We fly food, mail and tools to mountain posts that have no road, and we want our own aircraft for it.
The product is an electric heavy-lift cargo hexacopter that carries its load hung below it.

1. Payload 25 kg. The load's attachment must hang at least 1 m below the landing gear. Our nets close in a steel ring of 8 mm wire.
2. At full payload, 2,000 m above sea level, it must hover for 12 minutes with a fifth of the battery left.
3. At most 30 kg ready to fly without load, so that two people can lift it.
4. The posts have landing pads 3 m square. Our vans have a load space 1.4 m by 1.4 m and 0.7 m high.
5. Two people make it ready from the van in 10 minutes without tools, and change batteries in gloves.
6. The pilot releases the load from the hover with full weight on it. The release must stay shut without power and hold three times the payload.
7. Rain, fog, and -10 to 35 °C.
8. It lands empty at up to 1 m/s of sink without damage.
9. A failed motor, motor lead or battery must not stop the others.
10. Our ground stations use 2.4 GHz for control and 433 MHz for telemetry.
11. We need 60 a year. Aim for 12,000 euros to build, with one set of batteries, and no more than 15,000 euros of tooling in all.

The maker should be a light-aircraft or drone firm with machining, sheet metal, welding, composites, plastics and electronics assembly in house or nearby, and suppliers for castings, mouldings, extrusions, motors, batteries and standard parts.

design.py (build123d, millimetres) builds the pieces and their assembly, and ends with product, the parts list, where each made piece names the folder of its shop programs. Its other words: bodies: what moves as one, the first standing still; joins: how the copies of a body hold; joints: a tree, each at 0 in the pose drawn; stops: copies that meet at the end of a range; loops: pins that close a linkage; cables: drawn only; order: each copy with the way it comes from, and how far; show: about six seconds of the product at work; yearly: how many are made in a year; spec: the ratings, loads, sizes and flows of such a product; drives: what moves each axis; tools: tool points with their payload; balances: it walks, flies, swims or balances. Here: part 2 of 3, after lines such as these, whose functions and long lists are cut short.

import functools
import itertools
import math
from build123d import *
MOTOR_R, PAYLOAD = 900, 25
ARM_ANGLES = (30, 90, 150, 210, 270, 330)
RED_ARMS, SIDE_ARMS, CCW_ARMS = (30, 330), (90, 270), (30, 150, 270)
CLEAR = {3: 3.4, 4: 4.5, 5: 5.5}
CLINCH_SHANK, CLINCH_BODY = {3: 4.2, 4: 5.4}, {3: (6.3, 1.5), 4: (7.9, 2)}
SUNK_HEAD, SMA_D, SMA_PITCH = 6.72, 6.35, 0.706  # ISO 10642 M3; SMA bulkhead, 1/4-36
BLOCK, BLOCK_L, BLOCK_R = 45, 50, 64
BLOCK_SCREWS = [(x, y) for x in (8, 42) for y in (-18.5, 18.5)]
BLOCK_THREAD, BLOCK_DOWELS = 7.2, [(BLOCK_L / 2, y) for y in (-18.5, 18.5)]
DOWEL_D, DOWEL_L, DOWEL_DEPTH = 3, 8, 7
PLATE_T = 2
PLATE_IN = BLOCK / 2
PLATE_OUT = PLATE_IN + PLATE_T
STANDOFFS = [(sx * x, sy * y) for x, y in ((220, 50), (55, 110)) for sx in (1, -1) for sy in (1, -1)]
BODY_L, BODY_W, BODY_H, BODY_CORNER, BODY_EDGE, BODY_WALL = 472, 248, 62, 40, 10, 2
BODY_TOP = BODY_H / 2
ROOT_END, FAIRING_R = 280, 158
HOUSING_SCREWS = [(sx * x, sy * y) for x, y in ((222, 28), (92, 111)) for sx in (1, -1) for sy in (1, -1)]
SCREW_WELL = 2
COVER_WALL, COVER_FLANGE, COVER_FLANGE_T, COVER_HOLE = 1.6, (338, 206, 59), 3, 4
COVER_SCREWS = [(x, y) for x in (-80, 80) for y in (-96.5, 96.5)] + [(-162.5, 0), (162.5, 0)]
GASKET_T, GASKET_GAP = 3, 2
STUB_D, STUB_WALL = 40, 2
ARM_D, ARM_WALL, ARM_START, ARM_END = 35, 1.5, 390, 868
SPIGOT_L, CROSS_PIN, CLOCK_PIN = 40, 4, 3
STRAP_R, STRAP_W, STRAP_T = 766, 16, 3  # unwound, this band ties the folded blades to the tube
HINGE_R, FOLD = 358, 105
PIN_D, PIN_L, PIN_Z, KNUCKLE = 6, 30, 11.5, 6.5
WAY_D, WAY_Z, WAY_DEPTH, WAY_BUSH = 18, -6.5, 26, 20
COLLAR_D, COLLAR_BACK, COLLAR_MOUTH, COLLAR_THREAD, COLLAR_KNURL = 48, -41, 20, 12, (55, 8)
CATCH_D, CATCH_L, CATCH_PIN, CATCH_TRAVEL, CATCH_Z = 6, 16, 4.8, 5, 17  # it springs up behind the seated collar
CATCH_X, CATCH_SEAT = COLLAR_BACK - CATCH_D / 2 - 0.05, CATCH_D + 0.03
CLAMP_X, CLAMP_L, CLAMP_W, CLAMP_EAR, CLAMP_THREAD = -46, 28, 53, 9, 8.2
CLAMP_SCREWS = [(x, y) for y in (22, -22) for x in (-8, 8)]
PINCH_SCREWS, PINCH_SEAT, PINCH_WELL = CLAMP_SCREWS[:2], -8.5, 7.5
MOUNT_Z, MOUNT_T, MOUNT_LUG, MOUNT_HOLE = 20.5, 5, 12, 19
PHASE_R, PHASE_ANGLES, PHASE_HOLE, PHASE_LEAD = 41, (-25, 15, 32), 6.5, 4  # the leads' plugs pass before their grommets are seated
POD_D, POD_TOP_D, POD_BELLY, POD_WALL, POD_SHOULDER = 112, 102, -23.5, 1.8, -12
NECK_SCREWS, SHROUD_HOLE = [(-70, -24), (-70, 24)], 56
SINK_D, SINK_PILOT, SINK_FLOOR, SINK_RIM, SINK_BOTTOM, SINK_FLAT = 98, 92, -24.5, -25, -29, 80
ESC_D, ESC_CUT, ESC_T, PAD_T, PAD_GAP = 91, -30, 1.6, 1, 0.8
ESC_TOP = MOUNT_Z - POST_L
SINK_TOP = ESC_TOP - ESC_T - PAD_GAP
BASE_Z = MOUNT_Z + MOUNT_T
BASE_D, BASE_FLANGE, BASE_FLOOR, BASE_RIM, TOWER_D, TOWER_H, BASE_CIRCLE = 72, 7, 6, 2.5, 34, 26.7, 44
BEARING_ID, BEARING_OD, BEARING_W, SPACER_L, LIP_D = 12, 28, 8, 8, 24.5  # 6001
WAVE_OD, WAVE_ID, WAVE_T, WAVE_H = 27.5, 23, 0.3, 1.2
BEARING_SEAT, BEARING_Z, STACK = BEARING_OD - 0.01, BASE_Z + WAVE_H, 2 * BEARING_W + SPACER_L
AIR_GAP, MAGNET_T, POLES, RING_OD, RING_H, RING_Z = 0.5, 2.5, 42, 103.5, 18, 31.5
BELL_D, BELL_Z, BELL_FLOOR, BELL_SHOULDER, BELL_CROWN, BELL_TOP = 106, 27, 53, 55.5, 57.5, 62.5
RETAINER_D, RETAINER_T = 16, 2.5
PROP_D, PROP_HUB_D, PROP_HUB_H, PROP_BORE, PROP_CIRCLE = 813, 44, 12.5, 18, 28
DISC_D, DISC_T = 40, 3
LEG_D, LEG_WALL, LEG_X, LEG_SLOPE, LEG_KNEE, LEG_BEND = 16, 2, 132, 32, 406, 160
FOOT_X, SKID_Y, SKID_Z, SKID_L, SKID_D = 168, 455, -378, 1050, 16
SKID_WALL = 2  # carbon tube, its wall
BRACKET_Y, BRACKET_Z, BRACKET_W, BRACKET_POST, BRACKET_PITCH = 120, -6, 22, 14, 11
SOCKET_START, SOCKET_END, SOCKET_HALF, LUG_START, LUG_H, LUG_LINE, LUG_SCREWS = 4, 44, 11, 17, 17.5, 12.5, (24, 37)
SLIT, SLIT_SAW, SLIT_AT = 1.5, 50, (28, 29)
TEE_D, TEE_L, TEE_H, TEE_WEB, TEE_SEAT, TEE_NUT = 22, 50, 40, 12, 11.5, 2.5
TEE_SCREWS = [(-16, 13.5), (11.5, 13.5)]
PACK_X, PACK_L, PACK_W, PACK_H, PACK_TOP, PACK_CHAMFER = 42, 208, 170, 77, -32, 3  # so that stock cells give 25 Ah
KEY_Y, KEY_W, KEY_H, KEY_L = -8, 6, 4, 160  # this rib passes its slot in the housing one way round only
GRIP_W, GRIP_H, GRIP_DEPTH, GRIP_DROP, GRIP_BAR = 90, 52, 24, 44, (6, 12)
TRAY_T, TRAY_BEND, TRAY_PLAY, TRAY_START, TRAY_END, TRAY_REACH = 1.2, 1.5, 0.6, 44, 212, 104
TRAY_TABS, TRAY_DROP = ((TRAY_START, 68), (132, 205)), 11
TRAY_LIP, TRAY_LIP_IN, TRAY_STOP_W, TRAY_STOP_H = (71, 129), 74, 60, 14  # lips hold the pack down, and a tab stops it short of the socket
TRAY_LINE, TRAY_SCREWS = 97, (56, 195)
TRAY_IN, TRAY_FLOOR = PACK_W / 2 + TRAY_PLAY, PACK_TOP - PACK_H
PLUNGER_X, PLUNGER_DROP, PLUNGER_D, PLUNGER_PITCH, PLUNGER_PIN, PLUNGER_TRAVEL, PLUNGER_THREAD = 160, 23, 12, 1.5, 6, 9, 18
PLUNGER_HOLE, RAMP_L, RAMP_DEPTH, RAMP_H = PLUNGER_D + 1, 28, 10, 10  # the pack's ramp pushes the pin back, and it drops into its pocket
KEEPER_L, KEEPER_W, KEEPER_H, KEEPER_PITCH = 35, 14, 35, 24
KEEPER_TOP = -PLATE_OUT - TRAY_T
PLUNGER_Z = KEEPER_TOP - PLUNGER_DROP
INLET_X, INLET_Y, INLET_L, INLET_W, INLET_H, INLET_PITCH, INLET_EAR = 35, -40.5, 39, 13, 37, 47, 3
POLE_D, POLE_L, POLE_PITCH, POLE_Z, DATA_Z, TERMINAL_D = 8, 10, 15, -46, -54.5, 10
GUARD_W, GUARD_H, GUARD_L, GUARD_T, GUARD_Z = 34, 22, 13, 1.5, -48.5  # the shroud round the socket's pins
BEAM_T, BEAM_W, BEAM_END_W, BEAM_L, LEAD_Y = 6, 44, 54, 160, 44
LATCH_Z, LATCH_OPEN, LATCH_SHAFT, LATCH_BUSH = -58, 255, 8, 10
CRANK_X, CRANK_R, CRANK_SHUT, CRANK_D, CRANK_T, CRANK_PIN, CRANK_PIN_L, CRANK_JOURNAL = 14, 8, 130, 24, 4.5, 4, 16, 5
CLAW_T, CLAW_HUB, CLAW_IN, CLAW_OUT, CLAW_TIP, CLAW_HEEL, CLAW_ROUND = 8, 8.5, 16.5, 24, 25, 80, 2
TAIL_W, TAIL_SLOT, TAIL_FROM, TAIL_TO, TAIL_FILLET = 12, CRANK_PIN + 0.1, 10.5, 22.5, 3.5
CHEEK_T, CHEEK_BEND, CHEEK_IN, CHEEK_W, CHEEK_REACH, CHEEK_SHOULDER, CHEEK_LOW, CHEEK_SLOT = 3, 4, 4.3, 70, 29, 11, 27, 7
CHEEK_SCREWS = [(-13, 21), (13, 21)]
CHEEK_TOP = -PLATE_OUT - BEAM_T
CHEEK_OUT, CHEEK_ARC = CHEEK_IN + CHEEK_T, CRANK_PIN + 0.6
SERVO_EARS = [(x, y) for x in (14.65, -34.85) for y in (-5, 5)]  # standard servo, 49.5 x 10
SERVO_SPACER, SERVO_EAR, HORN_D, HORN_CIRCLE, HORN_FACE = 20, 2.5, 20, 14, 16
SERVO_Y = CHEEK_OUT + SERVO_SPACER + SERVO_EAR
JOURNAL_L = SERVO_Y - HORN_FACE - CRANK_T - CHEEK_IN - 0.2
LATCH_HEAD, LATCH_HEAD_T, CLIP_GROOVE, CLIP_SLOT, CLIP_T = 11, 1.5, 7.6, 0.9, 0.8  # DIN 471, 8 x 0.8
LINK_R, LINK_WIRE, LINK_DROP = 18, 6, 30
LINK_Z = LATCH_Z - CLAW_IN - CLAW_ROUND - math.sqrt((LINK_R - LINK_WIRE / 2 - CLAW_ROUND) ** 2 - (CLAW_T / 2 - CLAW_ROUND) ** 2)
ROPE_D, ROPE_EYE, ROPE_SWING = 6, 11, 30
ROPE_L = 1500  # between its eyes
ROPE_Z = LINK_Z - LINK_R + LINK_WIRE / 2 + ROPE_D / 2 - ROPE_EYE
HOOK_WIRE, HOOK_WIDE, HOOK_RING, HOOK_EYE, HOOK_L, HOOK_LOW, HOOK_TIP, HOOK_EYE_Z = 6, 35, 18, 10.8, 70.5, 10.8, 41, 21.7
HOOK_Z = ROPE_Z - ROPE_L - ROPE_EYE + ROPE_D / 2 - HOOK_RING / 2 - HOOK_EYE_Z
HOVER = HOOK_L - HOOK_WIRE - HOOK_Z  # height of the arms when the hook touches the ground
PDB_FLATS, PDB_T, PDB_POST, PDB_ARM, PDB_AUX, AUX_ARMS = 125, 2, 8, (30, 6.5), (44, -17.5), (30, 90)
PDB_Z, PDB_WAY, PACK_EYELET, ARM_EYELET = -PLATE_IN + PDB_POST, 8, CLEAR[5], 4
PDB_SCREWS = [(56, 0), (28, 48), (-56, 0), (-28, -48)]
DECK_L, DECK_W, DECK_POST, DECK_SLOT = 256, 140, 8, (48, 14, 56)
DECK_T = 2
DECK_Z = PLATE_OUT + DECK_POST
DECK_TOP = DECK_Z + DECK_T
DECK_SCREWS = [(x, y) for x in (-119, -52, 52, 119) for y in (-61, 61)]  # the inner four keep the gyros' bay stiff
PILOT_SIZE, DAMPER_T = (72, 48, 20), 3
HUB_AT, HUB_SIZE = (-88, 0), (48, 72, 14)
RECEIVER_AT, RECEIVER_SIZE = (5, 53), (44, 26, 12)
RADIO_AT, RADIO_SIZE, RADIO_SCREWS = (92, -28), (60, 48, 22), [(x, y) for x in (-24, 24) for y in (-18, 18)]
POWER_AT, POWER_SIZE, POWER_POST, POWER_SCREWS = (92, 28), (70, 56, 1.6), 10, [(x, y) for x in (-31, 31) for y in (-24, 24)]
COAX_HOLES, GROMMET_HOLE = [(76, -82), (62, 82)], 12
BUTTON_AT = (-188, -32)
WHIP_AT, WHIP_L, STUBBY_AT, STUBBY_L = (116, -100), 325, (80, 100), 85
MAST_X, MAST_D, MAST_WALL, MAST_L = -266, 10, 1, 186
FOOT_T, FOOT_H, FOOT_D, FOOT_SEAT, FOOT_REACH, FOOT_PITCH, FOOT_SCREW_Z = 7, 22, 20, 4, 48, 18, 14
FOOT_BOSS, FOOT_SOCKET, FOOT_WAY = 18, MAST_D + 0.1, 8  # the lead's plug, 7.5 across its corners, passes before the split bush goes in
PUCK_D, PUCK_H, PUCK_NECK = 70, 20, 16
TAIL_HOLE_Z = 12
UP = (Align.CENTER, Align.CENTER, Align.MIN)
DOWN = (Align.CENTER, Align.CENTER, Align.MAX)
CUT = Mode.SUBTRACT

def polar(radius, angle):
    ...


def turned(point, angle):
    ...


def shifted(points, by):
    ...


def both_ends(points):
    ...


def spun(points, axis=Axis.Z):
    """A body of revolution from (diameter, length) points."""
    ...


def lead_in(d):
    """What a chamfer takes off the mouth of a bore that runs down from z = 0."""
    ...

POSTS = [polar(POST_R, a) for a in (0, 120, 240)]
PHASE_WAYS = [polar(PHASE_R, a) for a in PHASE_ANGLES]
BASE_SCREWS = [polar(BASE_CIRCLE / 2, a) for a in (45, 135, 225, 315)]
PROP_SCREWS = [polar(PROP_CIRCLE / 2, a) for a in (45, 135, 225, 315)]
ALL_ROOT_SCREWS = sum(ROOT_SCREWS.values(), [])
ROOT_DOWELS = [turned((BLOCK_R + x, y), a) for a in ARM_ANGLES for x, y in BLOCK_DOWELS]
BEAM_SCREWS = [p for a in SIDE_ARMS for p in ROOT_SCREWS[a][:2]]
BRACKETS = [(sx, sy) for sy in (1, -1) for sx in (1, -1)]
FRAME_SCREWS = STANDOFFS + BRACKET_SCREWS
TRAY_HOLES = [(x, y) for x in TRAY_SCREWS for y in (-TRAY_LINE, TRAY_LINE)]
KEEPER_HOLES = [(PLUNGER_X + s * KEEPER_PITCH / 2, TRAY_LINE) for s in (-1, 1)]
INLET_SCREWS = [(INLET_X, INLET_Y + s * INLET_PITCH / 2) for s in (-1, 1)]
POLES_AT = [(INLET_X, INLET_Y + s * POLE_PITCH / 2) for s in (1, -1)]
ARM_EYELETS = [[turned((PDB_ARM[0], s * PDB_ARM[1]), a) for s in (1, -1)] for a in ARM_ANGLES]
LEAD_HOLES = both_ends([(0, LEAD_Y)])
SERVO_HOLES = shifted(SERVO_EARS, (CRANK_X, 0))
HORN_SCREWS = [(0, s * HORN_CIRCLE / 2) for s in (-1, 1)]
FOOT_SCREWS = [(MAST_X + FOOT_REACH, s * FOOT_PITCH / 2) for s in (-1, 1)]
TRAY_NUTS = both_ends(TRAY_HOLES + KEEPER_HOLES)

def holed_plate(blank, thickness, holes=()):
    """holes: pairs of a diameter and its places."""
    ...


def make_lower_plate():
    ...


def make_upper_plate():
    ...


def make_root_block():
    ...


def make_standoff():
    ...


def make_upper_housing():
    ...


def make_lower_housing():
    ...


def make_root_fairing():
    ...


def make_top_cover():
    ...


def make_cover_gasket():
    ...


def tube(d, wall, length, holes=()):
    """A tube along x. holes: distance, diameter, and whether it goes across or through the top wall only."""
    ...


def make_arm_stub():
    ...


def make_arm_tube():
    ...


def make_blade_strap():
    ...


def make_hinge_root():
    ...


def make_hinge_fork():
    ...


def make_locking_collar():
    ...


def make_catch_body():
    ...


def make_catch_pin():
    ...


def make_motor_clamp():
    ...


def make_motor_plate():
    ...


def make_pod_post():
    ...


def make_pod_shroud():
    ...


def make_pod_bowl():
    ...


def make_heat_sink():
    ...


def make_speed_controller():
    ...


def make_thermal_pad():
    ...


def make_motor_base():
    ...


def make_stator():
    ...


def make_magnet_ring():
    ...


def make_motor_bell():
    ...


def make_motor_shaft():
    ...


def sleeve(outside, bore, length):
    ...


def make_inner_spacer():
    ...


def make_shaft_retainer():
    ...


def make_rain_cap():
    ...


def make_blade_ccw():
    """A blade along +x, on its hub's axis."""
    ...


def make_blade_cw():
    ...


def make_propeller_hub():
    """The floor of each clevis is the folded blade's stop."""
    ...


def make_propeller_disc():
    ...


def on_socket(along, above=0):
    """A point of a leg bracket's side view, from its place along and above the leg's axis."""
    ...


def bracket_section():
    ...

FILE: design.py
def make_leg_bracket():
    axis = Plane((0, *on_socket(SOCKET_START)), z_dir=(0, *polar(1, -LEG_SLOPE)))
    with BuildPart() as bracket:
        extrude(Plane.YZ * bracket_section(), amount=BRACKET_W / 2, both=True)
        with Locations(axis):
            Cylinder(LEG_D / 2, SOCKET_END, align=UP, mode=CUT)
        with Locations(axis.offset(SOCKET_END - SOCKET_START)):
            add(lead_in(LEG_D), mode=CUT)
        with BuildSketch(Plane.YZ):
            with Locations(on_socket(SLIT_AT[0] + SLIT_SAW / 2, SLIT_AT[1])):
                SlotCenterToCenter(SLIT_SAW, SLIT_SAW, rotation=-LEG_SLOPE)
        extrude(amount=SLIT / 2, both=True, mode=CUT)
        with Locations(*[Plane.YZ * Pos(on_socket(s, LUG_LINE)) for s in LUG_SCREWS]):
            Hole(2)
            Cylinder(CLEAR[4] / 2, BRACKET_W, align=UP, mode=CUT)
        with Locations(*[(s * BRACKET_PITCH / 2, -BRACKET_POST / 2, z) for s in (-1, 1) for z in (PLATE_IN - BLOCK_THREAD, -PLATE_IN)]):
            Cylinder(2, BLOCK_THREAD, align=UP, mode=CUT)
    return bracket.part


def leg_points(sx, sy):
    """Top, knee and foot of a leg's axis."""
    y, z = on_socket(SOCKET_START)
    knee = BRACKET_Z - (LEG_KNEE - BRACKET_Y) * math.tan(math.radians(LEG_SLOPE))
    return Vector(sx * LEG_X, sy * (BRACKET_Y + y), z), Vector(sx * LEG_X, sy * LEG_KNEE, knee), Vector(sx * FOOT_X, sy * SKID_Y, SKID_Z)


LEG_THIGH, LEG_SHIN = (b - a for a, b in zip(leg_points(1, 1), leg_points(1, 1)[1:]))
LEG_ANGLE = LEG_THIGH.get_angle(LEG_SHIN)
LEG_SPLAY = math.degrees(math.asin(LEG_SHIN.X / LEG_SHIN.length))


def make_leg():
    with BuildPart() as leg:
        with BuildLine():
            FilletPolyline((0, 0), (LEG_THIGH.length, 0), Vector(LEG_THIGH.length, 0) + Vector(*polar(LEG_SHIN.length - TEE_SEAT, LEG_ANGLE)), radius=LEG_BEND)
        with BuildSketch(Plane.YZ):
            Circle(LEG_D / 2)
            Circle(LEG_D / 2 - LEG_WALL, mode=CUT)
        sweep()
    return leg.part


def make_skid_tee():
    lean = Rot(0, -LEG_SPLAY, 0)
    with BuildPart() as tee:
        Cylinder(TEE_D / 2, TEE_L, rotation=(0, 90, 0))
        chamfer(tee.edges().filter_by(GeomType.CIRCLE), 1.2)
        with Locations(lean):
            Cone(TEE_D / 2 - 0.2, TEE_D / 2 - 0.8, TEE_H, align=UP)
        with BuildSketch(Plane.XZ) as web:
            Polygon((-23, 0), (19, 0), (17, 17), (0, 32), (-11, 30), (-22, 17), align=None)
            fillet(web.vertices().filter_by(lambda v: 10 < v.Y < 20), 5)
        extrude(amount=TEE_WEB / 2, both=True)
        Cylinder(SKID_D / 2, 2 * TEE_L, rotation=(0, 90, 0), mode=CUT)
        with Locations(lean * Pos(0, 0, TEE_SEAT)):
            Cylinder(LEG_D / 2, TEE_H, align=UP, mode=CUT)
        with Locations(lean * Pos(0, 0, TEE_H), *[Rot(0, side * 90, 0) * Pos(0, 0, TEE_L / 2) for side in (1, -1)]):
            add(lead_in(LEG_D), mode=CUT)
        Box(2 * TEE_L, SLIT, 2 * TEE_H, align=UP, mode=CUT)  # two screws draw this slit shut on leg and skid
        with Locations(*[Plane.XZ * Pos(p) for p in TEE_SCREWS]):
            Hole(CLEAR[3] / 2)
            with Locations((0, 0, TEE_WEB / 2)):
                Cylinder(3.3, 10, align=UP, mode=CUT)
        with BuildSketch(Plane.XZ.offset(TEE_NUT - TEE_WEB / 2)):
            with Locations(*TEE_SCREWS):
                RegularPolygon(2.9, 6, major_radius=False)
        extrude(amount=-10, mode=CUT)
    return tee.part


def make_skid():
    return tube(SKID_D, SKID_WALL, SKID_L)


def make_skid_plug():
    with BuildPart() as plug:
        Cylinder(SKID_D / 2, 3, align=UP)
        fillet(plug.edges().group_by(Axis.Z)[-1], 1.2)
        Cylinder(SKID_D / 2 - SKID_WALL - 1.2, 11, align=DOWN)
        with Locations(*[(0, 0, -2.4 * k) for k in (1, 2, 3, 4)]):
            Cylinder(SKID_D / 2 - SKID_WALL + 0.048, 0.9, align=UP)
        Cylinder(SKID_D / 2 - SKID_WALL - 2.4, 11, align=DOWN, mode=CUT)
    return plug.part


# ======== Batteries

def bent_strip(plane, *points):
    """The tray's sheet along this centre line."""
    with BuildSketch(plane) as strip:
        with BuildLine():
            FilletPolyline(*points, radius=TRAY_BEND + TRAY_T / 2)
        trace(line_width=TRAY_T)
    return strip.sketch


def make_battery_tray():
    top, lip, side, floor, stop = -PLATE_OUT - TRAY_T / 2, PACK_TOP + TRAY_PLAY + TRAY_T / 2, TRAY_IN + TRAY_T / 2, TRAY_FLOOR - TRAY_T / 2, PACK_X - TRAY_T / 2
    rims = [((TRAY_START, TRAY_END), [(side, -PLATE_OUT - TRAY_DROP)]), (TRAY_LIP, [(side, lip), (TRAY_LIP_IN, lip)]), *[(tab, [(side, top), (TRAY_REACH, top)]) for tab in TRAY_TABS]]
    with BuildPart() as tray:
        for (start, end), rim in rims:
            extrude(bent_strip(Plane.YZ.offset(start), *[(-y, z) for y, z in rim[::-1]], (-side, floor), (side, floor), *rim), amount=end - start, dir=(1, 0, 0))
        extrude(bent_strip(Plane.XZ, (TRAY_START + 5, floor), (stop, floor), (stop, TRAY_FLOOR + TRAY_STOP_H)), amount=TRAY_STOP_W / 2, both=True)
        with Locations(*[(x, y, top) for x, y in TRAY_HOLES + KEEPER_HOLES]):
            Cylinder(CLEAR[4] / 2, 4, mode=CUT)
        with Locations(Pos(PLUNGER_X, side, PLUNGER_Z) * Rot(90, 0, 0)):
            Cylinder(PLUNGER_HOLE / 2, 4, mode=CUT)
    return tray.part


def make_plunger_block():
    with BuildPart() as block:
        Box(KEEPER_L, KEEPER_W, KEEPER_H, align=DOWN)
        with GridLocations(KEEPER_PITCH, 0, 2, 1):
            Hole(CLEAR[4] / 2)
        with Locations(Plane.XZ * Pos(0, -PLUNGER_DROP)):
            Hole(PLUNGER_D / 2)  # M12 x 1.5
    return block.part


def make_plunger_body():
    with BuildPart() as body:
        Cylinder(PLUNGER_D / 2, PLUNGER_THREAD, align=DOWN)
        chamfer(body.edges().group_by(Axis.Z)[0], 0.9)
        with BuildSketch():
            RegularPolygon(7, 6, major_radius=False)
        extrude(amount=7)
        Hole(PLUNGER_PIN / 2 + 0.03)
    return body.part


def make_plunger_pin():
    with BuildPart() as plunger:
        with Locations((0, 0, 8.3)):
            Cylinder(PLUNGER_PIN / 2, PLUNGER_THREAD + PLUNGER_TRAVEL + 8.3, align=DOWN)
        fillet(plunger.edges().group_by(Axis.Z)[0], 1)
        with BuildSketch(Plane.XZ):
            with BuildLine():
                neck = Spline((7.8, 7.3), (11.8, 20.5), tangents=((-0.1, 1), (1, 0.9)))
                rim = ThreePointArc(neck @ 1, (12.5, 22.9), (11.6, 25.5))
                crown = Spline(rim @ 1, (0, 31.3), tangents=((-0.6, 0.5), (-1, 0)))
                Polyline(crown @ 1, (0, 7.3), neck @ 0)
            make_face()
        revolve(axis=Axis.Z)
    return plunger.part


def connector_face(play):
    """Shroud, poles and four data pins, seen along x from the socket's middle; with play, the pack's recesses for them."""
    with BuildSketch() as face:
        with Locations((0, GUARD_Z)):
            RectangleRounded(GUARD_W + 2 * play, GUARD_H + 2 * play, 4 + play)
            RectangleRounded(GUARD_W - 2 * (GUARD_T + play), GUARD_H - 2 * (GUARD_T + play), 4 - GUARD_T - play, mode=CUT)
    with BuildSketch() as pins:
        with Locations((0, POLE_Z)), GridLocations(POLE_PITCH, 0, 2, 1):
            Circle(POLE_D / 2 + play / 10)
        with Locations((0, DATA_Z)), GridLocations(5, 0, 4, 1):
            Circle(1 + play / 10)
    return face.sketch, pins.sketch


def make_battery_pack():
    """Its live contacts are sockets, sunk behind the case's face."""
    outer_end = Plane.YZ.offset(PACK_X + PACK_L)
    with BuildPart() as pack:
        with Locations((PACK_X, 0, PACK_TOP)):
            Box(PACK_L, PACK_W, PACK_H, align=(Align.MIN, Align.CENTER, Align.MAX))
        fillet(pack.edges().filter_by(Axis.Z).group_by(Axis.X)[-1], 24)
        fillet([e for e in pack.edges().filter_by(Plane.XY) if e.center().X > PACK_X + 1], 5)
        chamfer(pack.faces().sort_by(Axis.X)[0].edges(), PACK_CHAMFER)
        with BuildSketch(Plane.XY.offset(PACK_TOP)), Locations((PACK_X + PACK_CHAMFER + KEY_L / 2, KEY_Y)):
            SlotOverall(KEY_L, KEY_W)
        extrude(amount=KEY_H)
        with BuildPart(mode=CUT):  # a recess with a bar across it is the handle
            with BuildSketch(outer_end), Locations((0, PACK_TOP - GRIP_DROP)):
                RectangleRounded(GRIP_W, GRIP_H, 8)
            extrude(amount=-GRIP_DEPTH)
            with BuildSketch(Plane.XZ), Locations((PACK_X + PACK_L - GRIP_BAR[0] / 2 - 0.5, PACK_TOP - GRIP_DROP)):
                RectangleRounded(*GRIP_BAR, 2.5)
            extrude(amount=GRIP_W, both=True, mode=CUT)
        with BuildSketch(outer_end):  # charge gauge
            with Locations((0, PACK_TOP - 11)), GridLocations(10, 0, 5, 1):
                Circle(2)
        extrude(amount=-1, mode=CUT)
        for recess in connector_face(0.3):
            extrude(Pos(PACK_X, INLET_Y) * (Plane.YZ * recess), amount=GUARD_L + 1, dir=(1, 0, 0), mode=CUT)
        with BuildSketch(Plane.XY.offset(PLUNGER_Z)), Locations((PACK_X, PACK_W / 2)):
            Polygon((0, 0), (0, -RAMP_DEPTH), (RAMP_L, 0), align=None)
        extrude(amount=RAMP_H / 2, both=True, mode=CUT)
        with BuildSketch(Plane.XZ.offset(-PACK_W / 2)):  # the plunger's steel-lined pocket
            with Locations((PLUNGER_X, PLUNGER_Z)):
                SlotOverall(PLUNGER_PIN + 3, PLUNGER_PIN + 1, rotation=90)
        extrude(amount=PLUNGER_TRAVEL, mode=CUT)
    return pack.part


def make_battery_socket():
    """The contacts float inside it; its two terminals stand fast, and are screwed to the distribution board."""
    front = Pos(INLET_W / 2, 0, PLATE_OUT) * Plane.YZ.location
    with BuildPart() as socket:
        with BuildSketch():
            RectangleRounded(INLET_W, INLET_L, 2)
        extrude(amount=-INLET_H)
        with BuildSketch():
            RectangleRounded(INLET_W - 3, INLET_PITCH + 8, 3)
            with GridLocations(0, INLET_PITCH, 1, 2):
                Circle(CLEAR[3] / 2, mode=CUT)
        extrude(amount=-INLET_EAR)
        with BuildSketch():  # this collar keeps the terminals off the plate
            SlotCenterToCenter(POLE_PITCH, INLET_W, rotation=90)
        extrude(amount=PLATE_T + 3)
        with GridLocations(0, POLE_PITCH, 1, 2):
            Cylinder(TERMINAL_D / 2, PLATE_T + PDB_POST, align=UP)
            Cylinder(2.5, PLATE_T + PDB_POST, align=UP, mode=CUT)
        for face, length in zip(connector_face(0), (GUARD_L, POLE_L)):
            extrude(front * face, amount=length, dir=(1, 0, 0))
    return socket.part


# ======== Cargo latch

def load_beam_blank():
    with BuildSketch() as blank:
        Rectangle(BEAM_W, BEAM_L - 20)
        with GridLocations(0, BEAM_L - 16, 1, 2):
            RectangleRounded(BEAM_END_W, 16, 5)
        with GridLocations(0, 2 * LEAD_Y + 6, 1, 2):
            RectangleRounded(22, 32, 8, mode=CUT)
    return blank.sketch


def make_load_beam():
    return holed_plate(load_beam_blank(), BEAM_T, [(5, both_ends(CHEEK_SCREWS)), (CLEAR[4], BEAM_SCREWS)])


def cheek_face():
    """The upright part of a cheek, about the latch's axis."""
    top, half, spare = CHEEK_TOP - LATCH_Z, CHEEK_W / 2, math.degrees((CHEEK_ARC - CRANK_PIN) / 2 / CRANK_R)
    with BuildLine() as swing:
        CenterArc((CRANK_X, 0), CRANK_R, CRANK_SHUT - LATCH_OPEN + spare, LATCH_OPEN - 2 * spare)
    with BuildSketch() as face:
        Polygon((-BEAM_W / 2, top), (-BEAM_W / 2, CHEEK_SHOULDER), (-half, CHEEK_SHOULDER), (-half, -CHEEK_SHOULDER), (-14, -CHEEK_LOW),
                (14, -CHEEK_LOW), (half, -CHEEK_SHOULDER), (half, CHEEK_SHOULDER), (BEAM_W / 2, CHEEK_SHOULDER), (BEAM_W / 2, top), align=None)
        fillet(face.vertices().filter_by(lambda v: v.Y < top - 1), 4)
        with Locations((0, -CLAW_HUB - 1 - CHEEK_LOW / 2)):
            SlotOverall(CHEEK_LOW, CHEEK_SLOT, rotation=90, mode=CUT)  # the load ring lies here
        SlotArc(swing.wire(), CHEEK_ARC, mode=CUT)  # its ends are the crank pin's stops
    return face.sketch


def make_latch_cheek():
    top, middle = CHEEK_TOP - LATCH_Z - CHEEK_T / 2, CHEEK_IN + CHEEK_T / 2
    with BuildPart() as cheek:
        with BuildSketch(Plane.YZ):
            with BuildLine():
                FilletPolyline((CHEEK_REACH, top), (middle, top), (middle, -2 * CHEEK_LOW), radius=CHEEK_BEND + CHEEK_T / 2)
            trace(line_width=CHEEK_T)
        extrude(amount=CHEEK_W, both=True)
        extrude(Plane.XZ * cheek_face(), amount=2 * CHEEK_REACH, both=True, mode=Mode.INTERSECT)
        with Locations(*[(x, y, top) for x, y in CHEEK_SCREWS]):
            Cylinder(CLEAR[5] / 2, 2 * CHEEK_T, mode=CUT)
        with Locations(Plane.XZ.offset(-CHEEK_IN)):
            Hole(LATCH_SHAFT / 2)
            with Locations((CRANK_X, 0)):
                Hole(CRANK_JOURNAL / 2)
            with Locations(*SERVO_HOLES):
                CounterSinkHole(CLEAR[3] / 2, SUNK_HEAD / 2, counter_sink_angle=90)
    return cheek.part


CRANK_AT = shifted([polar(CRANK_R, CRANK_SHUT)], (CRANK_X, 0))[0]
TAIL_ANGLE = math.degrees(math.atan2(CRANK_AT[1], CRANK_AT[0]))


def tail_slot():
    with BuildSketch() as slot:
        SlotCenterPoint(polar((TAIL_FROM + TAIL_TO) / 2, TAIL_ANGLE), polar(TAIL_TO, TAIL_ANGLE), TAIL_SLOT)
    return slot.sketch


def claw_section():
    """The claw's face is concentric with its shaft, so that the load has no lever on it."""
    middle, half, throat = (CLAW_IN + CLAW_OUT) / 2, (CLAW_OUT - CLAW_IN) / 2, (CLAW_IN - CLAW_HUB) / 2
    tip, root, heel = -90 + CLAW_TIP, -100, -90 - CLAW_HEEL
    with BuildSketch() as section:
        with BuildLine():
            ThreePointArc(polar(CLAW_OUT, heel), polar(CLAW_OUT, -110), polar(CLAW_OUT, tip))
            ThreePointArc(polar(CLAW_OUT, tip), Vector(*polar(middle, tip)) + Vector(*polar(half, tip + 90)), polar(CLAW_IN, tip))
            ThreePointArc(polar(CLAW_IN, tip), polar(CLAW_IN, -90), polar(CLAW_IN, root))
            ThreePointArc(polar(CLAW_IN, root), Vector(*polar(CLAW_HUB + throat, root)) + Vector(*polar(throat, root - 90)), polar(CLAW_HUB, root))
            back = heel - math.degrees(math.acos(CLAW_HUB / CLAW_OUT))
            ThreePointArc(polar(CLAW_HUB, root), polar(CLAW_HUB, 0), polar(CLAW_HUB, back))
            Line(polar(CLAW_HUB, back), polar(CLAW_OUT, heel))
        make_face()
        SlotCenterPoint(polar(TAIL_TO / 2, TAIL_ANGLE), polar(TAIL_TO, TAIL_ANGLE), TAIL_W)
        fillet([section.vertices().sort_by_distance(turned((math.sqrt(CLAW_HUB ** 2 - TAIL_W ** 2 / 4), s * TAIL_W / 2), TAIL_ANGLE))[0] for s in (1, -1)], TAIL_FILLET)
    return section.sketch


def make_latch_claw():
    with BuildPart() as claw:
        extrude(claw_section(), amount=CLAW_T / 2, both=True)
        fillet(claw.edges().filter_by(Plane.XY), CLAW_ROUND)
        extrude(tail_slot(), amount=CLAW_T, both=True, mode=CUT)
        Hole(LATCH_BUSH / 2)
        with Locations(Pos(0, 0, CLAW_T / 2), Pos(0, 0, -CLAW_T / 2) * Rot(180, 0, 0)):
            add(lead_in(LATCH_BUSH), mode=CUT)
    return claw.part


CLIP_Y, SHAFT_RUNS = -CHEEK_OUT - 0.1, LATCH_SHAFT - 0.03
LATCH_SHAFT_OUTSIDE = [(LATCH_SHAFT - 1, CLIP_Y - 2.5), (SHAFT_RUNS, CLIP_Y - 2), (SHAFT_RUNS, CHEEK_OUT), (LATCH_HEAD, CHEEK_OUT), (LATCH_HEAD, CHEEK_OUT + LATCH_HEAD_T)]


def make_latch_shaft():
    with BuildPart() as shaft:
        add(spun([(0, CLIP_Y - 2.5), *LATCH_SHAFT_OUTSIDE, (0, CHEEK_OUT + LATCH_HEAD_T)]))
        with Locations((0, 0, CLIP_Y - CLIP_SLOT)):
            add(sleeve(LATCH_HEAD, CLIP_GROOVE, CLIP_SLOT), mode=CUT)
    return shaft.part


CRANK_TIGHT, JOURNAL_RUNS = CRANK_PIN - 0.02, CRANK_JOURNAL - 0.1
CRANK_OUTSIDE = [(JOURNAL_RUNS - 0.8, CRANK_T + JOURNAL_L), (JOURNAL_RUNS, CRANK_T + JOURNAL_L - 0.4), (JOURNAL_RUNS, CRANK_T), (CRANK_D, CRANK_T), (CRANK_D, 0)]


def make_latch_crank():
    """Its journal runs in the cheek, and keeps the pin's load off the servo's bearings."""
    with BuildPart() as crank:
        add(spun([(0, CRANK_T + JOURNAL_L), *CRANK_OUTSIDE, (0, 0)]))
        with Locations((CRANK_R, 0)):
            Hole(CRANK_TIGHT / 2)
        with Locations(*[(x, y, CRANK_T) for x, y in HORN_SCREWS]):
            CounterSinkHole(CLEAR[3] / 2, SUNK_HEAD / 2, counter_sink_angle=90)
    return crank.part


def make_servo_case():
    with BuildPart() as case:
        with Locations((-10.1, 0, 10)):
            Box(40.4, 20, 36.7, align=DOWN)
        fillet(case.edges().filter_by(Axis.Z), 1)
        with BuildSketch():
            with Locations((-10.1, 0)):
                RectangleRounded(54.5, 20, 1.6)
            with Locations(*SERVO_EARS):
                Circle(1.7, mode=CUT)
        extrude(amount=SERVO_EAR)
        with Locations((0, 0, 10)):
            Cylinder(6.5, 1.6, align=UP)
            Cylinder(3, 6, mode=CUT)
    return case.part


def make_servo_horn():
    with BuildPart() as horn:
        add(spun([(0, 7), (5.9, 7), (5.9, 11.8), (9, 11.8), (9, HORN_FACE - 3), (HORN_D, HORN_FACE - 3), (HORN_D, HORN_FACE), (0, HORN_FACE)]))
        with Locations(*HORN_SCREWS):
            Hole(1.5)
    return horn.part


def make_load_ring():
    with BuildPart() as ring:
        Torus(LINK_R, LINK_WIRE / 2)
    return ring.part


def make_cargo_rope():
    with BuildPart() as rope:
        Torus(ROPE_EYE, ROPE_D / 2, rotation=(90, 0, 0))
        with Locations((0, 0, -ROPE_L)):
            Torus(ROPE_EYE, ROPE_D / 2, rotation=(0, 90, 0))
        splice = [(0, -ROPE_EYE + 1.5), (9, -ROPE_EYE + 1.5), (9, -ROPE_EYE - 30), (ROPE_D, -ROPE_EYE - 70)]
        add(spun([*splice, *[(d, -ROPE_L - z) for d, z in splice[::-1]]]))
    return rope.part


def make_snap_hook():
    small, big = (HOOK_EYE + HOOK_WIRE) / 2, (HOOK_WIDE - HOOK_WIRE) / 2
    high = HOOK_L - 1.5 * HOOK_WIRE - big
    turn = 180 + 2 * math.degrees(math.atan2(big - small, high - HOOK_EYE / 2))
    with BuildPart() as hook:
        with BuildLine(Plane.XZ):
            Line((small, HOOK_TIP), (small, high))
            top = CenterArc((small - big, high), big, 0, turn)
            end = CenterArc((0, HOOK_EYE / 2), small, turn, 360 - turn)
            Line(top @ 1, end @ 0)
            Line(end @ 1, (small, HOOK_LOW + HOOK_WIRE / 2))
        with BuildSketch(Plane((small, 0, HOOK_LOW + HOOK_WIRE / 2))):
            Circle(HOOK_WIRE / 2)
        sweep()
        with Locations((small, 0, HOOK_LOW)):
            Cylinder(0.4 * HOOK_WIRE, HOOK_TIP - HOOK_LOW + 1, align=UP)  # the sprung gate, shut
        with Locations((0, 0, -1.3 * HOOK_WIRE)):
            Cylinder(0.9 * HOOK_WIRE, 1.55 * HOOK_WIRE, align=UP)
        Cylinder(0.35 * HOOK_WIRE + 0.05, 3 * HOOK_WIRE, mode=CUT)
    return hook.part


def make_swivel_eye():
    with BuildPart() as eye:
        with Locations(Pos(0, 0, -HOOK_EYE_Z) * Rot(90, 0, 0)):
            Torus(HOOK_RING / 2 + 0.4 * HOOK_WIRE, 0.4 * HOOK_WIRE)
        with Locations((0, 0, 0.25 * HOOK_WIRE + 0.05)):
            Cylinder(0.6 * HOOK_WIRE, 0.4 * HOOK_WIRE, align=UP)
            Cylinder(0.35 * HOOK_WIRE, 2 * HOOK_WIRE, align=DOWN)
    return eye.part


# ======== Electrics

def distribution_outline():
    with BuildSketch() as outline:
        RegularPolygon(PDB_FLATS / 2, 6, major_radius=False)
        fillet(outline.vertices(), 10)
        with Locations(*PDB_SCREWS):
            Circle(1.6, mode=CUT)
        with Locations(*LEAD_HOLES):
            Circle(PDB_WAY / 2, mode=CUT)
    return outline.sketch


def make_distribution_board():
    return holed_plate(distribution_outline(), PDB_T, [(PACK_EYELET, both_ends(POLES_AT)), (ARM_EYELET, sum(ARM_EYELETS, []))])


def power_outline():
    with BuildSketch() as outline:
        RectangleRounded(*POWER_SIZE[:2], 3)
        with Locations(*POWER_SCREWS):
            Circle(1.6, mode=CUT)
    return outline.sketch


def make_power_board():
    return holed_plate(power_outline(), POWER_SIZE[2])


def deck_blank():
    with BuildSketch() as blank:
        RectangleRounded(DECK_L, DECK_W, 8)
        with GridLocations(2 * DECK_SLOT[0], 0, 2, 1):
            SlotOverall(DECK_SLOT[2], DECK_SLOT[1], rotation=90, mode=CUT)
        with Locations(*DECK_SCREWS, *shifted(RADIO_SCREWS, RADIO_AT), *shifted(POWER_SCREWS, POWER_AT)):
            Circle(CLEAR[3] / 2, mode=CUT)
    return blank.sketch


def make_avionics_deck():
    return holed_plate(deck_blank(), DECK_T)


def damper_blank():
    with BuildSketch() as blank:
        RectangleRounded(PILOT_SIZE[0] - 6, PILOT_SIZE[1] - 6, 4)
    return blank.sketch


def make_damping_pad():
    return holed_plate(damper_blank(), DAMPER_T)


def cased_unit(size, ports):
    """A cased board with a row of keyed sockets at each end."""
    with BuildPart() as unit:
        Box(*size, align=UP)
        fillet(unit.edges().filter_by(Axis.Z), 3)
        chamfer(unit.edges().group_by(Axis.Z)[-1], 1)
        with Locations((0, 0, size[2] / 2)), GridLocations(size[0], 7, 2, ports):
            Box(4, 5.5, 4.5, mode=CUT)
    return unit.part


def make_flight_controller():
    return cased_unit(PILOT_SIZE, 5)


def make_bus_hub():
    return cased_unit(HUB_SIZE, 8)


def make_receiver():
    with BuildPart() as receiver:
        add(cased_unit(RECEIVER_SIZE, 1))
        with Locations((0, -8, RECEIVER_SIZE[2])):
            Cylinder(1, 31, align=UP)  # its second aerial stands clear of packs and trays, under the cover
    return receiver.part


def make_radio():
    with BuildPart() as radio:
        add(cased_unit(RADIO_SIZE, 3))
        with BuildSketch(Plane.XY.offset(RADIO_SIZE[2])):  # fan grille
            Circle(17)
            Circle(6, mode=CUT)
            with PolarLocations(11, 6):
                Rectangle(14, 1.5, mode=CUT)
        extrude(amount=-5, mode=CUT)
        with Locations(*RADIO_SCREWS):
            Cylinder(1.5, 6, align=UP, mode=CUT)
    return radio.part


def aerial(length, d):
    """A whip on an SMA bulkhead; it hangs from the panel's face at z = 0."""
    return spun([(0, 8), (SMA_D, 8), (SMA_D, 0), (11, 0), (11, -24), (d + 1, -32), (d - 1, -length + 2), (d - 4, -length), (0, -length)])


def make_whip_aerial():
    with BuildPart() as whip:
        add(aerial(WHIP_L, 9))
        with Locations(*[(0, 0, -z) for z in range(8, 24, 3)]):  # its foot is a coil spring, and gives way to rope and ground
            add(sleeve(12, 9, 1), mode=CUT)
    return whip.part


def make_stub_aerial():
    return aerial(STUBBY_L, 7)


def make_arming_button():
    with BuildPart() as button:
        add(spun([(0, -14), (9.5, -14), (9.5, -BODY_WALL), (7, -BODY_WALL), (7, 4), (4, 4), (4, 8), (0, 8)]))
        with Locations((0, 0, -14)):
            Box(6, 0.6, 5.1, align=DOWN)
    return button.part


def foot_outline():
    with BuildSketch() as outline:
        Polygon((-FOOT_D / 2, -FOOT_D / 2), (FOOT_REACH + 7, -FOOT_PITCH / 2 - 7), (FOOT_REACH + 7, FOOT_PITCH / 2 + 7), (-FOOT_D / 2, FOOT_D / 2), align=None)
        fillet(outline.vertices().group_by(Axis.X)[0], FOOT_D / 2 - 1)
        fillet(outline.vertices().group_by(Axis.X)[-1], 6)
    return outline.sketch


def make_mast_foot():
    with BuildPart() as foot:
        extrude(foot_outline(), amount=FOOT_T)
        Cylinder(FOOT_BOSS / 2, FOOT_H, align=UP)
        with Locations((0, 0, FOOT_H)):
            CounterBoreHole(FOOT_WAY / 2, FOOT_SOCKET / 2, FOOT_H - FOOT_SEAT)
            add(lead_in(FOOT_SOCKET), mode=CUT)
        with Locations(*shifted(FOOT_SCREWS, (-MAST_X, 0))):
            Hole(CLEAR[4] / 2)
        with Locations(Pos(0, 0, FOOT_SCREW_Z) * Rot(0, -90, 0)):
            Cylinder(2, FOOT_D, align=UP, mode=CUT)
    return foot.part


def make_mast():
    return tube(MAST_D, MAST_WALL, MAST_L)


def make_antenna_puck():
    with BuildPart() as puck:
        Cylinder(PUCK_D / 2, PUCK_H, align=UP)
        fillet(puck.edges().group_by(Axis.Z)[-1], 10)
        fillet(puck.edges().group_by(Axis.Z)[0], 4)
        Cylinder(8, PUCK_NECK, align=DOWN)
        with Locations((0, 0, -PUCK_NECK)):
            Cylinder(MAST_D / 2 + 0.05, PUCK_NECK - 4, align=UP, mode=CUT)
    return puck.part


# ======== Standard parts

@functools.cache
def screw(standard, d, length):
    """ISO4762 cap screw, ISO7380 button head or a pan head tapping screw."""
    wide, high = {"ISO4762": (1.5 * d + 1, d), "ISO7380": (1.9 * d, 0.55 * d), "TAPPING": (5.5, 2.4)}[standard]
    with BuildPart() as part:
        Cylinder(d / 2, length, align=DOWN)
        Cylinder(wide / 2, high, align=UP)
        fillet(part.edges().group_by(Axis.Z)[-1], 0.1 * d if standard == "ISO4762" else 0.8 * high)
        with BuildSketch(Plane.XY.offset(high)):
            RegularPolygon(0.375 * d if standard == "ISO4762" else 0.31 * d, 6, major_radius=False)
        extrude(amount=-0.55 * high, mode=CUT)
    return part.part


def sunk_screw(length):
    """ISO 10642 M3."""
    with BuildPart() as part:
        add(spun([(0, 0), (SUNK_HEAD, 0), (3, (3 - SUNK_HEAD) / 2), (3, -length), (0, -length)]))
        with BuildSketch():
            RegularPolygon(1, 6, major_radius=False)
        extrude(amount=-1.1, mode=CUT)
    return part.part


def set_screw(d, length):
    with BuildPart() as part:
        Cylinder(d / 2, length, align=DOWN)
        with BuildSketch():
            RegularPolygon(d / 4, 6, major_radius=False)
        extrude(amount=-2, mode=CUT)
    return part.part


def nut(d, flats, height):
    with BuildPart() as part:
        with BuildSketch():
            RegularPolygon(flats / 2, 6, major_radius=False)
            Circle(d / 2, mode=CUT)
        extrude(amount=height)
    return part.part


def clinch_nut(d):
    wide, high = CLINCH_BODY[d]
    with BuildPart() as part:
        Cylinder(wide / 2, high, align=UP)
        Cylinder(CLINCH_SHANK[d] / 2, 0.9, align=DOWN)
        Hole(d / 2)
    return part.part


def wave_washer():
    """Three waves, at its working height; free, it is 2.1 high."""
    wave = (WAVE_H - WAVE_T) / 2
    rims = [Edge.make_spline([(*polar(d / 2, a), wave + polar(wave, 3 * a)[0]) for a in range(0, 360, 10)], periodic=True) for d in (WAVE_ID, WAVE_OD)]
    with BuildPart() as washer:
        extrude(Face.make_surface_from_curves(*rims), amount=WAVE_T, dir=(0, 0, 1))
    return washer.part


def spring_pin(d, length):
    with BuildPart() as pin:
        Cylinder(d / 2, length)
        chamfer(pin.edges().filter_by(GeomType.CIRCLE), 0.1 * d)
        Hole(0.3 * d)
        with Locations((0, -d / 2)):
            Box(0.12 * d, d, length, mode=CUT)
    return pin.part

def dowel(d, length):
    with BuildPart() as pin:
        Cylinder(d / 2, length, align=UP)
        chamfer(pin.edges().filter_by(GeomType.CIRCLE), 0.1 * d)
    return pin.part


def bearing_ring(outside, bore):
    with BuildPart() as ring:
        add(sleeve(outside, bore, BEARING_W))
        chamfer(ring.edges().filter_by(GeomType.CIRCLE), 0.3)
    return ring.part


def circlip():
    """DIN 471, on the floor of its groove."""
    with BuildPart() as clip:
        with BuildSketch():
            with Locations((0, 0.3)):
                Circle(CLIP_GROOVE / 2 + 1.2)
            with Locations((0, -4.5)):
                RectangleRounded(6.6, 4.4, 1)
            Circle(CLIP_GROOVE / 2, mode=CUT)
            Rectangle(1.8, LATCH_HEAD, align=(Align.CENTER, Align.MAX), mode=CUT)
            with Locations((-2.1, -5.4), (2.1, -5.4)):
                Circle(0.6, mode=CUT)
        extrude(amount=CLIP_T)
    return clip.part


def split_bush(outside, bore, length):
    with BuildPart() as bush:
        add(sleeve(outside, bore, length))
        Box(outside, 0.5, length, align=(Align.MIN, Align.CENTER, Align.MIN), mode=CUT)
    return bush.part


def grommet(hole=GROMMET_HOLE, bore=8, wall=PLATE_T, rim=2):
    """For a wall whose underside is at z = 0."""
    lip = [(hole, 0), (hole + 2 * rim, 0), (hole + 2 * rim, -rim / 2), (hole + rim, -rim), (bore + rim / 2, -rim), (bore, -rim / 2)]
    return spun([*lip, *[(d, wall - z) for d, z in lip[::-1]]])


def insert(d, length):
    with BuildPart() as part:
        Cylinder(d / 2 + 0.5, length, align=DOWN)
        Hole(d / 2)
    return part.part


# ======== Places

HUB = Pos(0, 0, HOVER)
ARMS = [HUB * Rot(0, 0, a) for a in ARM_ANGLES]
HINGES = [arm * Pos(HINGE_R, 0, 0) * Rot(-90, 0, 0) for arm in ARMS]
PODS = [arm * Pos(MOTOR_R, 0, 0) for arm in ARMS]
PROPS = [pod * Pos(0, 0, BELL_TOP) * Rot(0, 0, 90) for pod in PODS]
ENDS = [HUB, HUB * Rot(0, 0, 180)]
FLIP, ALONG_X, ALONG_Y = Rot(180, 0, 0), Rot(0, 90, 0), Rot(-90, 0, 0)
LATCH = HUB * Pos(0, 0, LATCH_Z)
CLAW = LATCH * Rot(90, 0, 0)
SERVO = CLAW * Pos(CRANK_X, 0, -SERVO_Y)
CRANK = SERVO * Rot(0, 0, CRANK_SHUT)
HOOK = HUB * Pos(0, 0, HOOK_Z) * FLIP
MAST = HUB * Pos(MAST_X, 0, BODY_TOP)
PLUNGERS = [end * Pos(PLUNGER_X, TRAY_LINE + KEEPER_W / 2, PLUNGER_Z) * ALONG_Y for end in ENDS]
SOCKETS = [HUB * Pos(sx * LEG_X, sy * BRACKET_Y, 0) * Rot(0, 0, 90 - 90 * sy) for sx, sy in BRACKETS]


def leg_place(sx, sy):
    top, knee, foot = leg_points(sx, sy)
    return HUB * Plane(top, x_dir=knee - top, z_dir=(knee - top).cross(foot - knee)).location


def tee_place(sx, sy):
    _, knee, foot = leg_points(sx, sy)
    return HUB * Plane(foot, x_dir=(sx, 0, 0), z_dir=(0, (knee - foot).Y, (knee - foot).Z)).location


LEGS, TEES = [leg_place(*s) for s in BRACKETS], [tee_place(*s) for s in BRACKETS]
UNDER_ROOTS = [p for p in ALL_ROOT_SCREWS if p not in BEAM_SCREWS]
NUTS_ON_LOWER = HOUSING_SCREWS + both_ends(INLET_SCREWS)


def at(places, points, z, turn=Location()):
    """One place for each point at height z, in each of these frames."""
    return [place * Pos(x, y, z) * turn for place in places for x, y in points]


def only(places, angles, among=True):
    return [place for place, a in zip(places, ARM_ANGLES) if (a in angles) == among]


def copies(piece, places):
    return [place * piece for place in places]


AXIS = [(0, 0)]

if __name__ == "__main__":
    shroud, bowl, bell, hub, strap = make_pod_shroud(), make_pod_bowl(), make_motor_bell(), make_propeller_hub(), make_blade_strap()
    assembly = Compound(children=[
        HUB * Pos(0, 0, -PLATE_OUT) * make_lower_plate(),  # Lower plate-1
        HUB * Pos(0, 0, PLATE_IN) * make_upper_plate(),  # Upper plate-1
        *copies(clinch_nut(3), at([HUB], NUTS_ON_LOWER, -PLATE_IN) + at([HUB], PDB_SCREWS, -PLATE_OUT, FLIP) + at([HUB], HOUSING_SCREWS + DECK_SCREWS, PLATE_IN, FLIP)),  # Small clinch nut
        *copies(clinch_nut(4), at([HUB], TRAY_NUTS, -PLATE_IN) + at([HUB], FOOT_SCREWS, PLATE_IN, FLIP)),  # Large clinch nut
        *copies(grommet(), at([HUB], LEAD_HOLES, -PLATE_OUT) + at([HUB], COAX_HOLES, PLATE_IN) + at([HUB], [(-BODY_L / 2, 0)], TAIL_HOLE_Z, ALONG_X)),  # Grommet
        *copies(make_standoff(), at([HUB], STANDOFFS, -PLATE_IN)),  # Standoff
        *copies(screw("ISO7380", 4, 8), at([HUB], FRAME_SCREWS, -PLATE_OUT, FLIP) + at([HUB], FRAME_SCREWS, PLATE_OUT)),  # Frame screw
        *copies(make_root_block(), at(ARMS, [(BLOCK_R, 0)], 0)),  # Root block
        *copies(dowel(DOWEL_D, DOWEL_L), at([HUB], ROOT_DOWELS, -PLATE_OUT)),  # Root dowel
        *copies(screw("ISO4762", 4, 8), at([HUB], UNDER_ROOTS, -PLATE_OUT, FLIP) + at(ARMS, shifted(BLOCK_SCREWS, (BLOCK_R, 0)), PLATE_OUT)),  # Root screw
        HUB * make_upper_housing(),  # Upper housing-1
        HUB * make_lower_housing(),  # Lower housing-1
        *copies(screw("ISO7380", 3, 8), at([HUB], HOUSING_SCREWS, SCREW_WELL - BODY_TOP, FLIP) + at([HUB], HOUSING_SCREWS, BODY_TOP - SCREW_WELL)),  # Housing screw
        *copies(make_root_fairing(), only(ARMS, SIDE_ARMS)),  # Root fairing
        *copies(insert(3, 6), at([HUB], COVER_SCREWS, BODY_TOP + GASKET_GAP)),  # Cover insert
        HUB * Pos(0, 0, BODY_TOP) * make_cover_gasket(),  # Cover gasket-1
        HUB * Pos(0, 0, BODY_TOP + GASKET_GAP) * make_top_cover(),  # Top cover-1
        *copies(screw("ISO7380", 3, 8), at([HUB], COVER_SCREWS, BODY_TOP + GASKET_GAP + COVER_FLANGE_T)),  # Cover screw
        *copies(make_arm_stub(), at(ARMS, [(BLOCK_R, 0)], 0)),  # Arm stub
        *copies(spring_pin(CROSS_PIN, BLOCK), at(ARMS, [(BLOCK_R + BLOCK_L / 2, 0)], 0, ALONG_Y)),  # Block pin
        *copies(spring_pin(CROSS_PIN, STUB_D), at(ARMS, [(ROOT_END - SPIGOT_L / 2, 0)], 0, ALONG_Y)),  # Stub pin
        *copies(make_hinge_root(), HINGES),  # Hinge root
        *copies(make_hinge_fork(), HINGES),  # Hinge fork
        *copies(dowel(PIN_D, PIN_L), at(HINGES, [(0, -PIN_L / 2)], PIN_Z, ALONG_Y)),  # Hinge pin
        *copies(sleeve(WAY_D - 0.05, WAY_D - 2, WAY_BUSH), at(HINGES, [(-WAY_BUSH - 0.1, 0), (0.1, 0)], WAY_Z, ALONG_X)),  # Cable bush
        *copies(make_locking_collar(), at(HINGES, [(COLLAR_BACK, 0)], 0, ALONG_X)),  # Locking collar
        *copies(make_catch_body(), at(HINGES, [(CATCH_X, 0)], CATCH_Z)),  # Catch body
        *copies(make_catch_pin(), at(HINGES, [(CATCH_X, 0)], CATCH_Z)),  # Catch pin
        *copies(make_arm_tube(), at(ARMS, [(ARM_START, 0)], 0)),  # Arm tube
        *copies(spring_pin(CROSS_PIN, ARM_D), at(ARMS, [(ARM_START + SPIGOT_L / 2, 0)], 0, ALONG_Y)),  # Tube pin
        *copies(strap, at(only(ARMS, RED_ARMS, False), [(STRAP_R, 0)], 0)),  # Blade strap
        *copies(strap, at(only(ARMS, RED_ARMS), [(STRAP_R, 0)], 0)),  # Pale blade strap
        *copies(make_motor_clamp(), at(PODS, [(CLAMP_X, 0)], 0)),  # Motor clamp
        *copies(screw("ISO4762", 4, 16), at(PODS, shifted(PINCH_SCREWS, (CLAMP_X, 0)), PINCH_SEAT, FLIP)),  # Pinch screw
        *copies(spring_pin(CLOCK_PIN, 6), at(PODS, [(CLAMP_X, 0)], MOUNT_Z - 3.2)),  # Clamp pin
        *copies(make_motor_plate(), at(PODS, AXIS, MOUNT_Z)),  # Motor plate
        *copies(screw("ISO7380", 4, 10), at(PODS, shifted(CLAMP_SCREWS, (CLAMP_X, 0)), BASE_Z)),  # Clamp screw
        *copies(make_pod_post(), at(PODS, POSTS, ESC_TOP)),  # Pod post
        *copies(screw("ISO7380", 3, 10), at(PODS, POSTS, BASE_Z)),  # Post screw
        *copies(shroud, only(PODS, RED_ARMS, False)),  # Pod shroud
        *copies(shroud, only(PODS, RED_ARMS)),  # Red pod shroud
        *copies(grommet(PHASE_HOLE, PHASE_LEAD, POD_WALL, 1), at(PODS, PHASE_WAYS, MOUNT_Z - POD_WALL)),  # Phase grommet
        *copies(bowl, only(PODS, RED_ARMS, False)),  # Pod bowl
        *copies(bowl, only(PODS, RED_ARMS)),  # Red pod bowl
        *copies(screw("TAPPING", 2.9, 9.5), at(PODS, NECK_SCREWS, -3, FLIP)),  # Neck screw
        *copies(make_speed_controller(), at(PODS, AXIS, ESC_TOP - ESC_T)),  # Speed controller
        *copies(make_thermal_pad(), at(PODS, AXIS, SINK_TOP)),  # Thermal pad
        *copies(make_heat_sink(), PODS),  # Heat sink
        *copies(screw("ISO7380", 3, 10), at(PODS, POSTS, SINK_FLOOR, FLIP)),  # Sink screw
        *copies(make_motor_base(), at(PODS, AXIS, BASE_Z)),  # Motor base
        *copies(screw("ISO4762", 4, 10), at(PODS, BASE_SCREWS, MOUNT_Z, FLIP)),  # Motor screw
        *copies(make_stator(), at(PODS, AXIS, BASE_Z + BASE_FLANGE)),  # Stator
        *copies(bearing_ring(BEARING_OD, 17.5), [pod * Pos(0, 0, BEARING_Z + z) for pod in PODS for z in (STACK - BEARING_W, 0)]),  # Bearing outer ring
        *copies(bearing_ring(17.1, BEARING_ID), [pod * Pos(0, 0, BEARING_Z + z) for pod in PODS for z in (STACK - BEARING_W, 0)]),  # Bearing inner ring
        *copies(wave_washer(), at(PODS, AXIS, BASE_Z)),  # Wave washer
        *copies(make_inner_spacer(), at(PODS, AXIS, BEARING_Z + BEARING_W)),  # Inner spacer
        *copies(make_motor_shaft(), PODS),  # Motor shaft
        *copies(bell, only(PODS, RED_ARMS, False)),  # Motor bell
        *copies(bell, only(PODS, RED_ARMS)),  # Red motor bell
        *copies(make_magnet_ring(), at(PODS, AXIS, RING_Z)),  # Magnet ring
        *copies(make_shaft_retainer(), at(PODS, AXIS, BEARING_Z - RETAINER_T)),  # Shaft retainer
        *copies(screw("ISO4762", 5, 10), at(PODS, AXIS, BEARING_Z - RETAINER_T, FLIP)),  # Retainer screw
        *copies(make_rain_cap(), PODS),  # Rain cap
        *copies(hub, only(PROPS, CCW_ARMS)),  # Propeller CCW
        *copies(hub, only(PROPS, CCW_ARMS, False)),  # Propeller CW
        *copies(make_blade_ccw(), [prop * Rot(0, 0, a) for prop in only(PROPS, CCW_ARMS) for a in (0, 180)]),  # Blade CCW
        *copies(make_blade_cw(), [prop * Rot(0, 0, a) for prop in only(PROPS, CCW_ARMS, False) for a in (0, 180)]),  # Blade CW
        *copies(make_propeller_disc(), at(PROPS, AXIS, PROP_HUB_H)),  # Propeller disc
        *copies(screw("ISO4762", 4, 25), at(PROPS, PROP_SCREWS, PROP_HUB_H + DISC_T)),  # Propeller screw
        *copies(make_leg_bracket(), SOCKETS),  # Leg bracket
        *copies(screw("ISO4762", 4, 20), [s * Pos(BRACKET_W / 2, *on_socket(k, LUG_LINE)) * ALONG_X for s in SOCKETS for k in LUG_SCREWS]),  # Leg screw
        *copies(make_leg(), LEGS),  # Leg
        *copies(make_skid_tee(), TEES),  # Skid tee
        *copies(screw("ISO4762", 3, 14), [t * Pos(x, -TEE_WEB / 2, z) * Rot(90, 0, 0) for t in TEES for x, z in TEE_SCREWS]),  # Tee screw
        *copies(nut(3, 5.5, 4), [t * Pos(x, TEE_WEB / 2 - TEE_NUT, z) * ALONG_Y for t in TEES for x, z in TEE_SCREWS]),  # Tee nut
        *copies(make_skid(), at(ENDS, [(-SKID_L / 2, SKID_Y)], SKID_Z)),  # Skid
        *copies(make_skid_plug(), [end * Pos(s * SKID_L / 2, SKID_Y, SKID_Z) * Rot(0, 90 * s, 0) for end in ENDS for s in (1, -1)]),  # Skid plug
        *copies(make_battery_tray(), ENDS),  # Battery tray
        *copies(screw("ISO7380", 4, 6), at(ENDS, TRAY_HOLES, KEEPER_TOP, FLIP)),  # Tray screw
        *copies(make_plunger_block(), at(ENDS, [(PLUNGER_X, TRAY_LINE)], KEEPER_TOP)),  # Plunger block
        *copies(screw("ISO4762", 4, 40), at(ENDS, KEEPER_HOLES, KEEPER_TOP - KEEPER_H, FLIP)),  # Plunger screw
        *copies(make_plunger_body(), PLUNGERS),  # Plunger body
        *copies(make_plunger_pin(), PLUNGERS),  # Plunger pin
        *copies(make_battery_socket(), at(ENDS, [(INLET_X, INLET_Y)], -PLATE_OUT)),  # Battery socket
        *copies(screw("ISO7380", 3, 8), at(ENDS, INLET_SCREWS, -PLATE_OUT - INLET_EAR, FLIP)),  # Socket screw
        *copies(screw("ISO7380", 5, 10), at(ENDS, POLES_AT, PDB_Z + PDB_T)),  # Terminal screw
        *copies(make_battery_pack(), ENDS),  # Battery pack
        HUB * Pos(0, 0, CHEEK_TOP) * make_load_beam(),  # Load beam-1
        *copies(screw("ISO4762", 4, 14), at([HUB], BEAM_SCREWS, CHEEK_TOP, FLIP)),  # Beam screw
        *copies(make_latch_cheek(), at(ENDS, AXIS, LATCH_Z)),  # Latch cheek
        *copies(screw("ISO7380", 5, 8), at(ENDS, CHEEK_SCREWS, CHEEK_TOP - CHEEK_T, FLIP)),  # Cheek screw
        CLAW * make_latch_claw(),  # Latch claw-1
        CLAW * Pos(0, 0, -CLAW_T / 2) * sleeve(LATCH_BUSH, LATCH_SHAFT + 0.02, CLAW_T),  # Claw bush-1
        LATCH * ALONG_Y * make_latch_shaft(),  # Latch shaft-1
        CLAW * Pos(0, 0, -CLIP_Y + 0.05) * Rot(0, 0, 180) * circlip(),  # Shaft circlip-1
        SERVO * make_servo_case(),  # Servo case-1
        CRANK * make_servo_horn(),  # Servo horn-1
        CRANK * Pos(0, 0, HORN_FACE) * make_latch_crank(),  # Latch crank-1
        CRANK * Pos(CRANK_R, 0, HORN_FACE + 0.5) * dowel(CRANK_PIN, CRANK_PIN_L),  # Crank pin-1
        *copies(sunk_screw(8), at([CRANK], HORN_SCREWS, HORN_FACE + CRANK_T)),  # Horn screw
        *copies(sleeve(6, 3, SERVO_SPACER), at([SERVO], SERVO_EARS, SERVO_EAR)),  # Servo spacer
        *copies(sunk_screw(8), at([SERVO], SERVO_EARS, SERVO_Y - CHEEK_IN)),  # Spacer screw
        *copies(screw("ISO4762", 3, 8), at([SERVO], SERVO_EARS, 0, FLIP)),  # Servo screw
        HUB * Pos(0, 0, LINK_Z) * ALONG_X * make_load_ring(),  # Load ring-1
        HUB * Pos(0, 0, ROPE_Z) * make_cargo_rope(),  # Cargo rope-1
        HOOK * make_swivel_eye(),  # Swivel eye-1
        HOOK * make_snap_hook(),  # Snap hook-1
        HUB * Pos(0, 0, PDB_Z) * make_distribution_board(),  # Distribution board-1
        *copies(sleeve(7, 3.2, PDB_POST), at([HUB], PDB_SCREWS, -PLATE_IN)),  # Insulating post
        *copies(screw("ISO7380", 3, 14), at([HUB], PDB_SCREWS, PDB_Z + PDB_T) + at([HUB], DECK_SCREWS, DECK_TOP)),  # Board screw
        HUB * Pos(0, 0, DECK_Z) * make_avionics_deck(),  # Avionics deck-1
        *copies(sleeve(6, 3.2, DECK_POST), at([HUB], DECK_SCREWS, PLATE_OUT)),  # Deck spacer
        HUB * Pos(0, 0, DECK_TOP) * make_damping_pad(),  # Damping pad-1
        HUB * Pos(0, 0, DECK_TOP + DAMPER_T) * make_flight_controller(),  # Flight controller-1
        HUB * Pos(*HUB_AT, DECK_TOP) * make_bus_hub(),  # Bus hub-1
        HUB * Pos(*RECEIVER_AT, DECK_TOP) * make_receiver(),  # Receiver-1
        HUB * Pos(*RADIO_AT, DECK_TOP) * make_radio(),  # Radio-1
        HUB * Pos(*POWER_AT, DECK_TOP + POWER_POST) * make_power_board(),  # Power board-1
        *copies(sleeve(6, 3, POWER_POST), at([HUB], shifted(POWER_SCREWS, POWER_AT), DECK_TOP)),  # Power board post
        *copies(screw("ISO7380", 3, 5), at([HUB], shifted(POWER_SCREWS, POWER_AT), DECK_TOP + POWER_POST + POWER_SIZE[2])),  # Power board screw
        *copies(screw("ISO7380", 3, 6), at([HUB], shifted(POWER_SCREWS, POWER_AT) + shifted(RADIO_SCREWS, RADIO_AT), DECK_Z, FLIP)),  # Deck screw
        HUB * Pos(*WHIP_AT, -PLATE_OUT) * make_whip_aerial(),  # Whip aerial-1
        HUB * Pos(*STUBBY_AT, -PLATE_OUT) * make_stub_aerial(),  # Stub aerial-1
        *copies(nut(SMA_D, 8, 2), at([HUB], [WHIP_AT, STUBBY_AT], -PLATE_IN)),  # Aerial nut
        HUB * Pos(*BUTTON_AT, BODY_TOP) * make_arming_button(),  # Arming button-1
        HUB * Pos(*BUTTON_AT, BODY_TOP) * nut(7, 10, 2),  # Button nut-1
        MAST * make_mast_foot(),  # Mast foot-1
        *copies(screw("ISO4762", 4, 18), at([HUB], FOOT_SCREWS, BODY_TOP + FOOT_T)),  # Foot screw
        MAST * split_bush(FOOT_WAY - 0.05, FOOT_WAY - 2, FOOT_SEAT),  # Mast bush-1
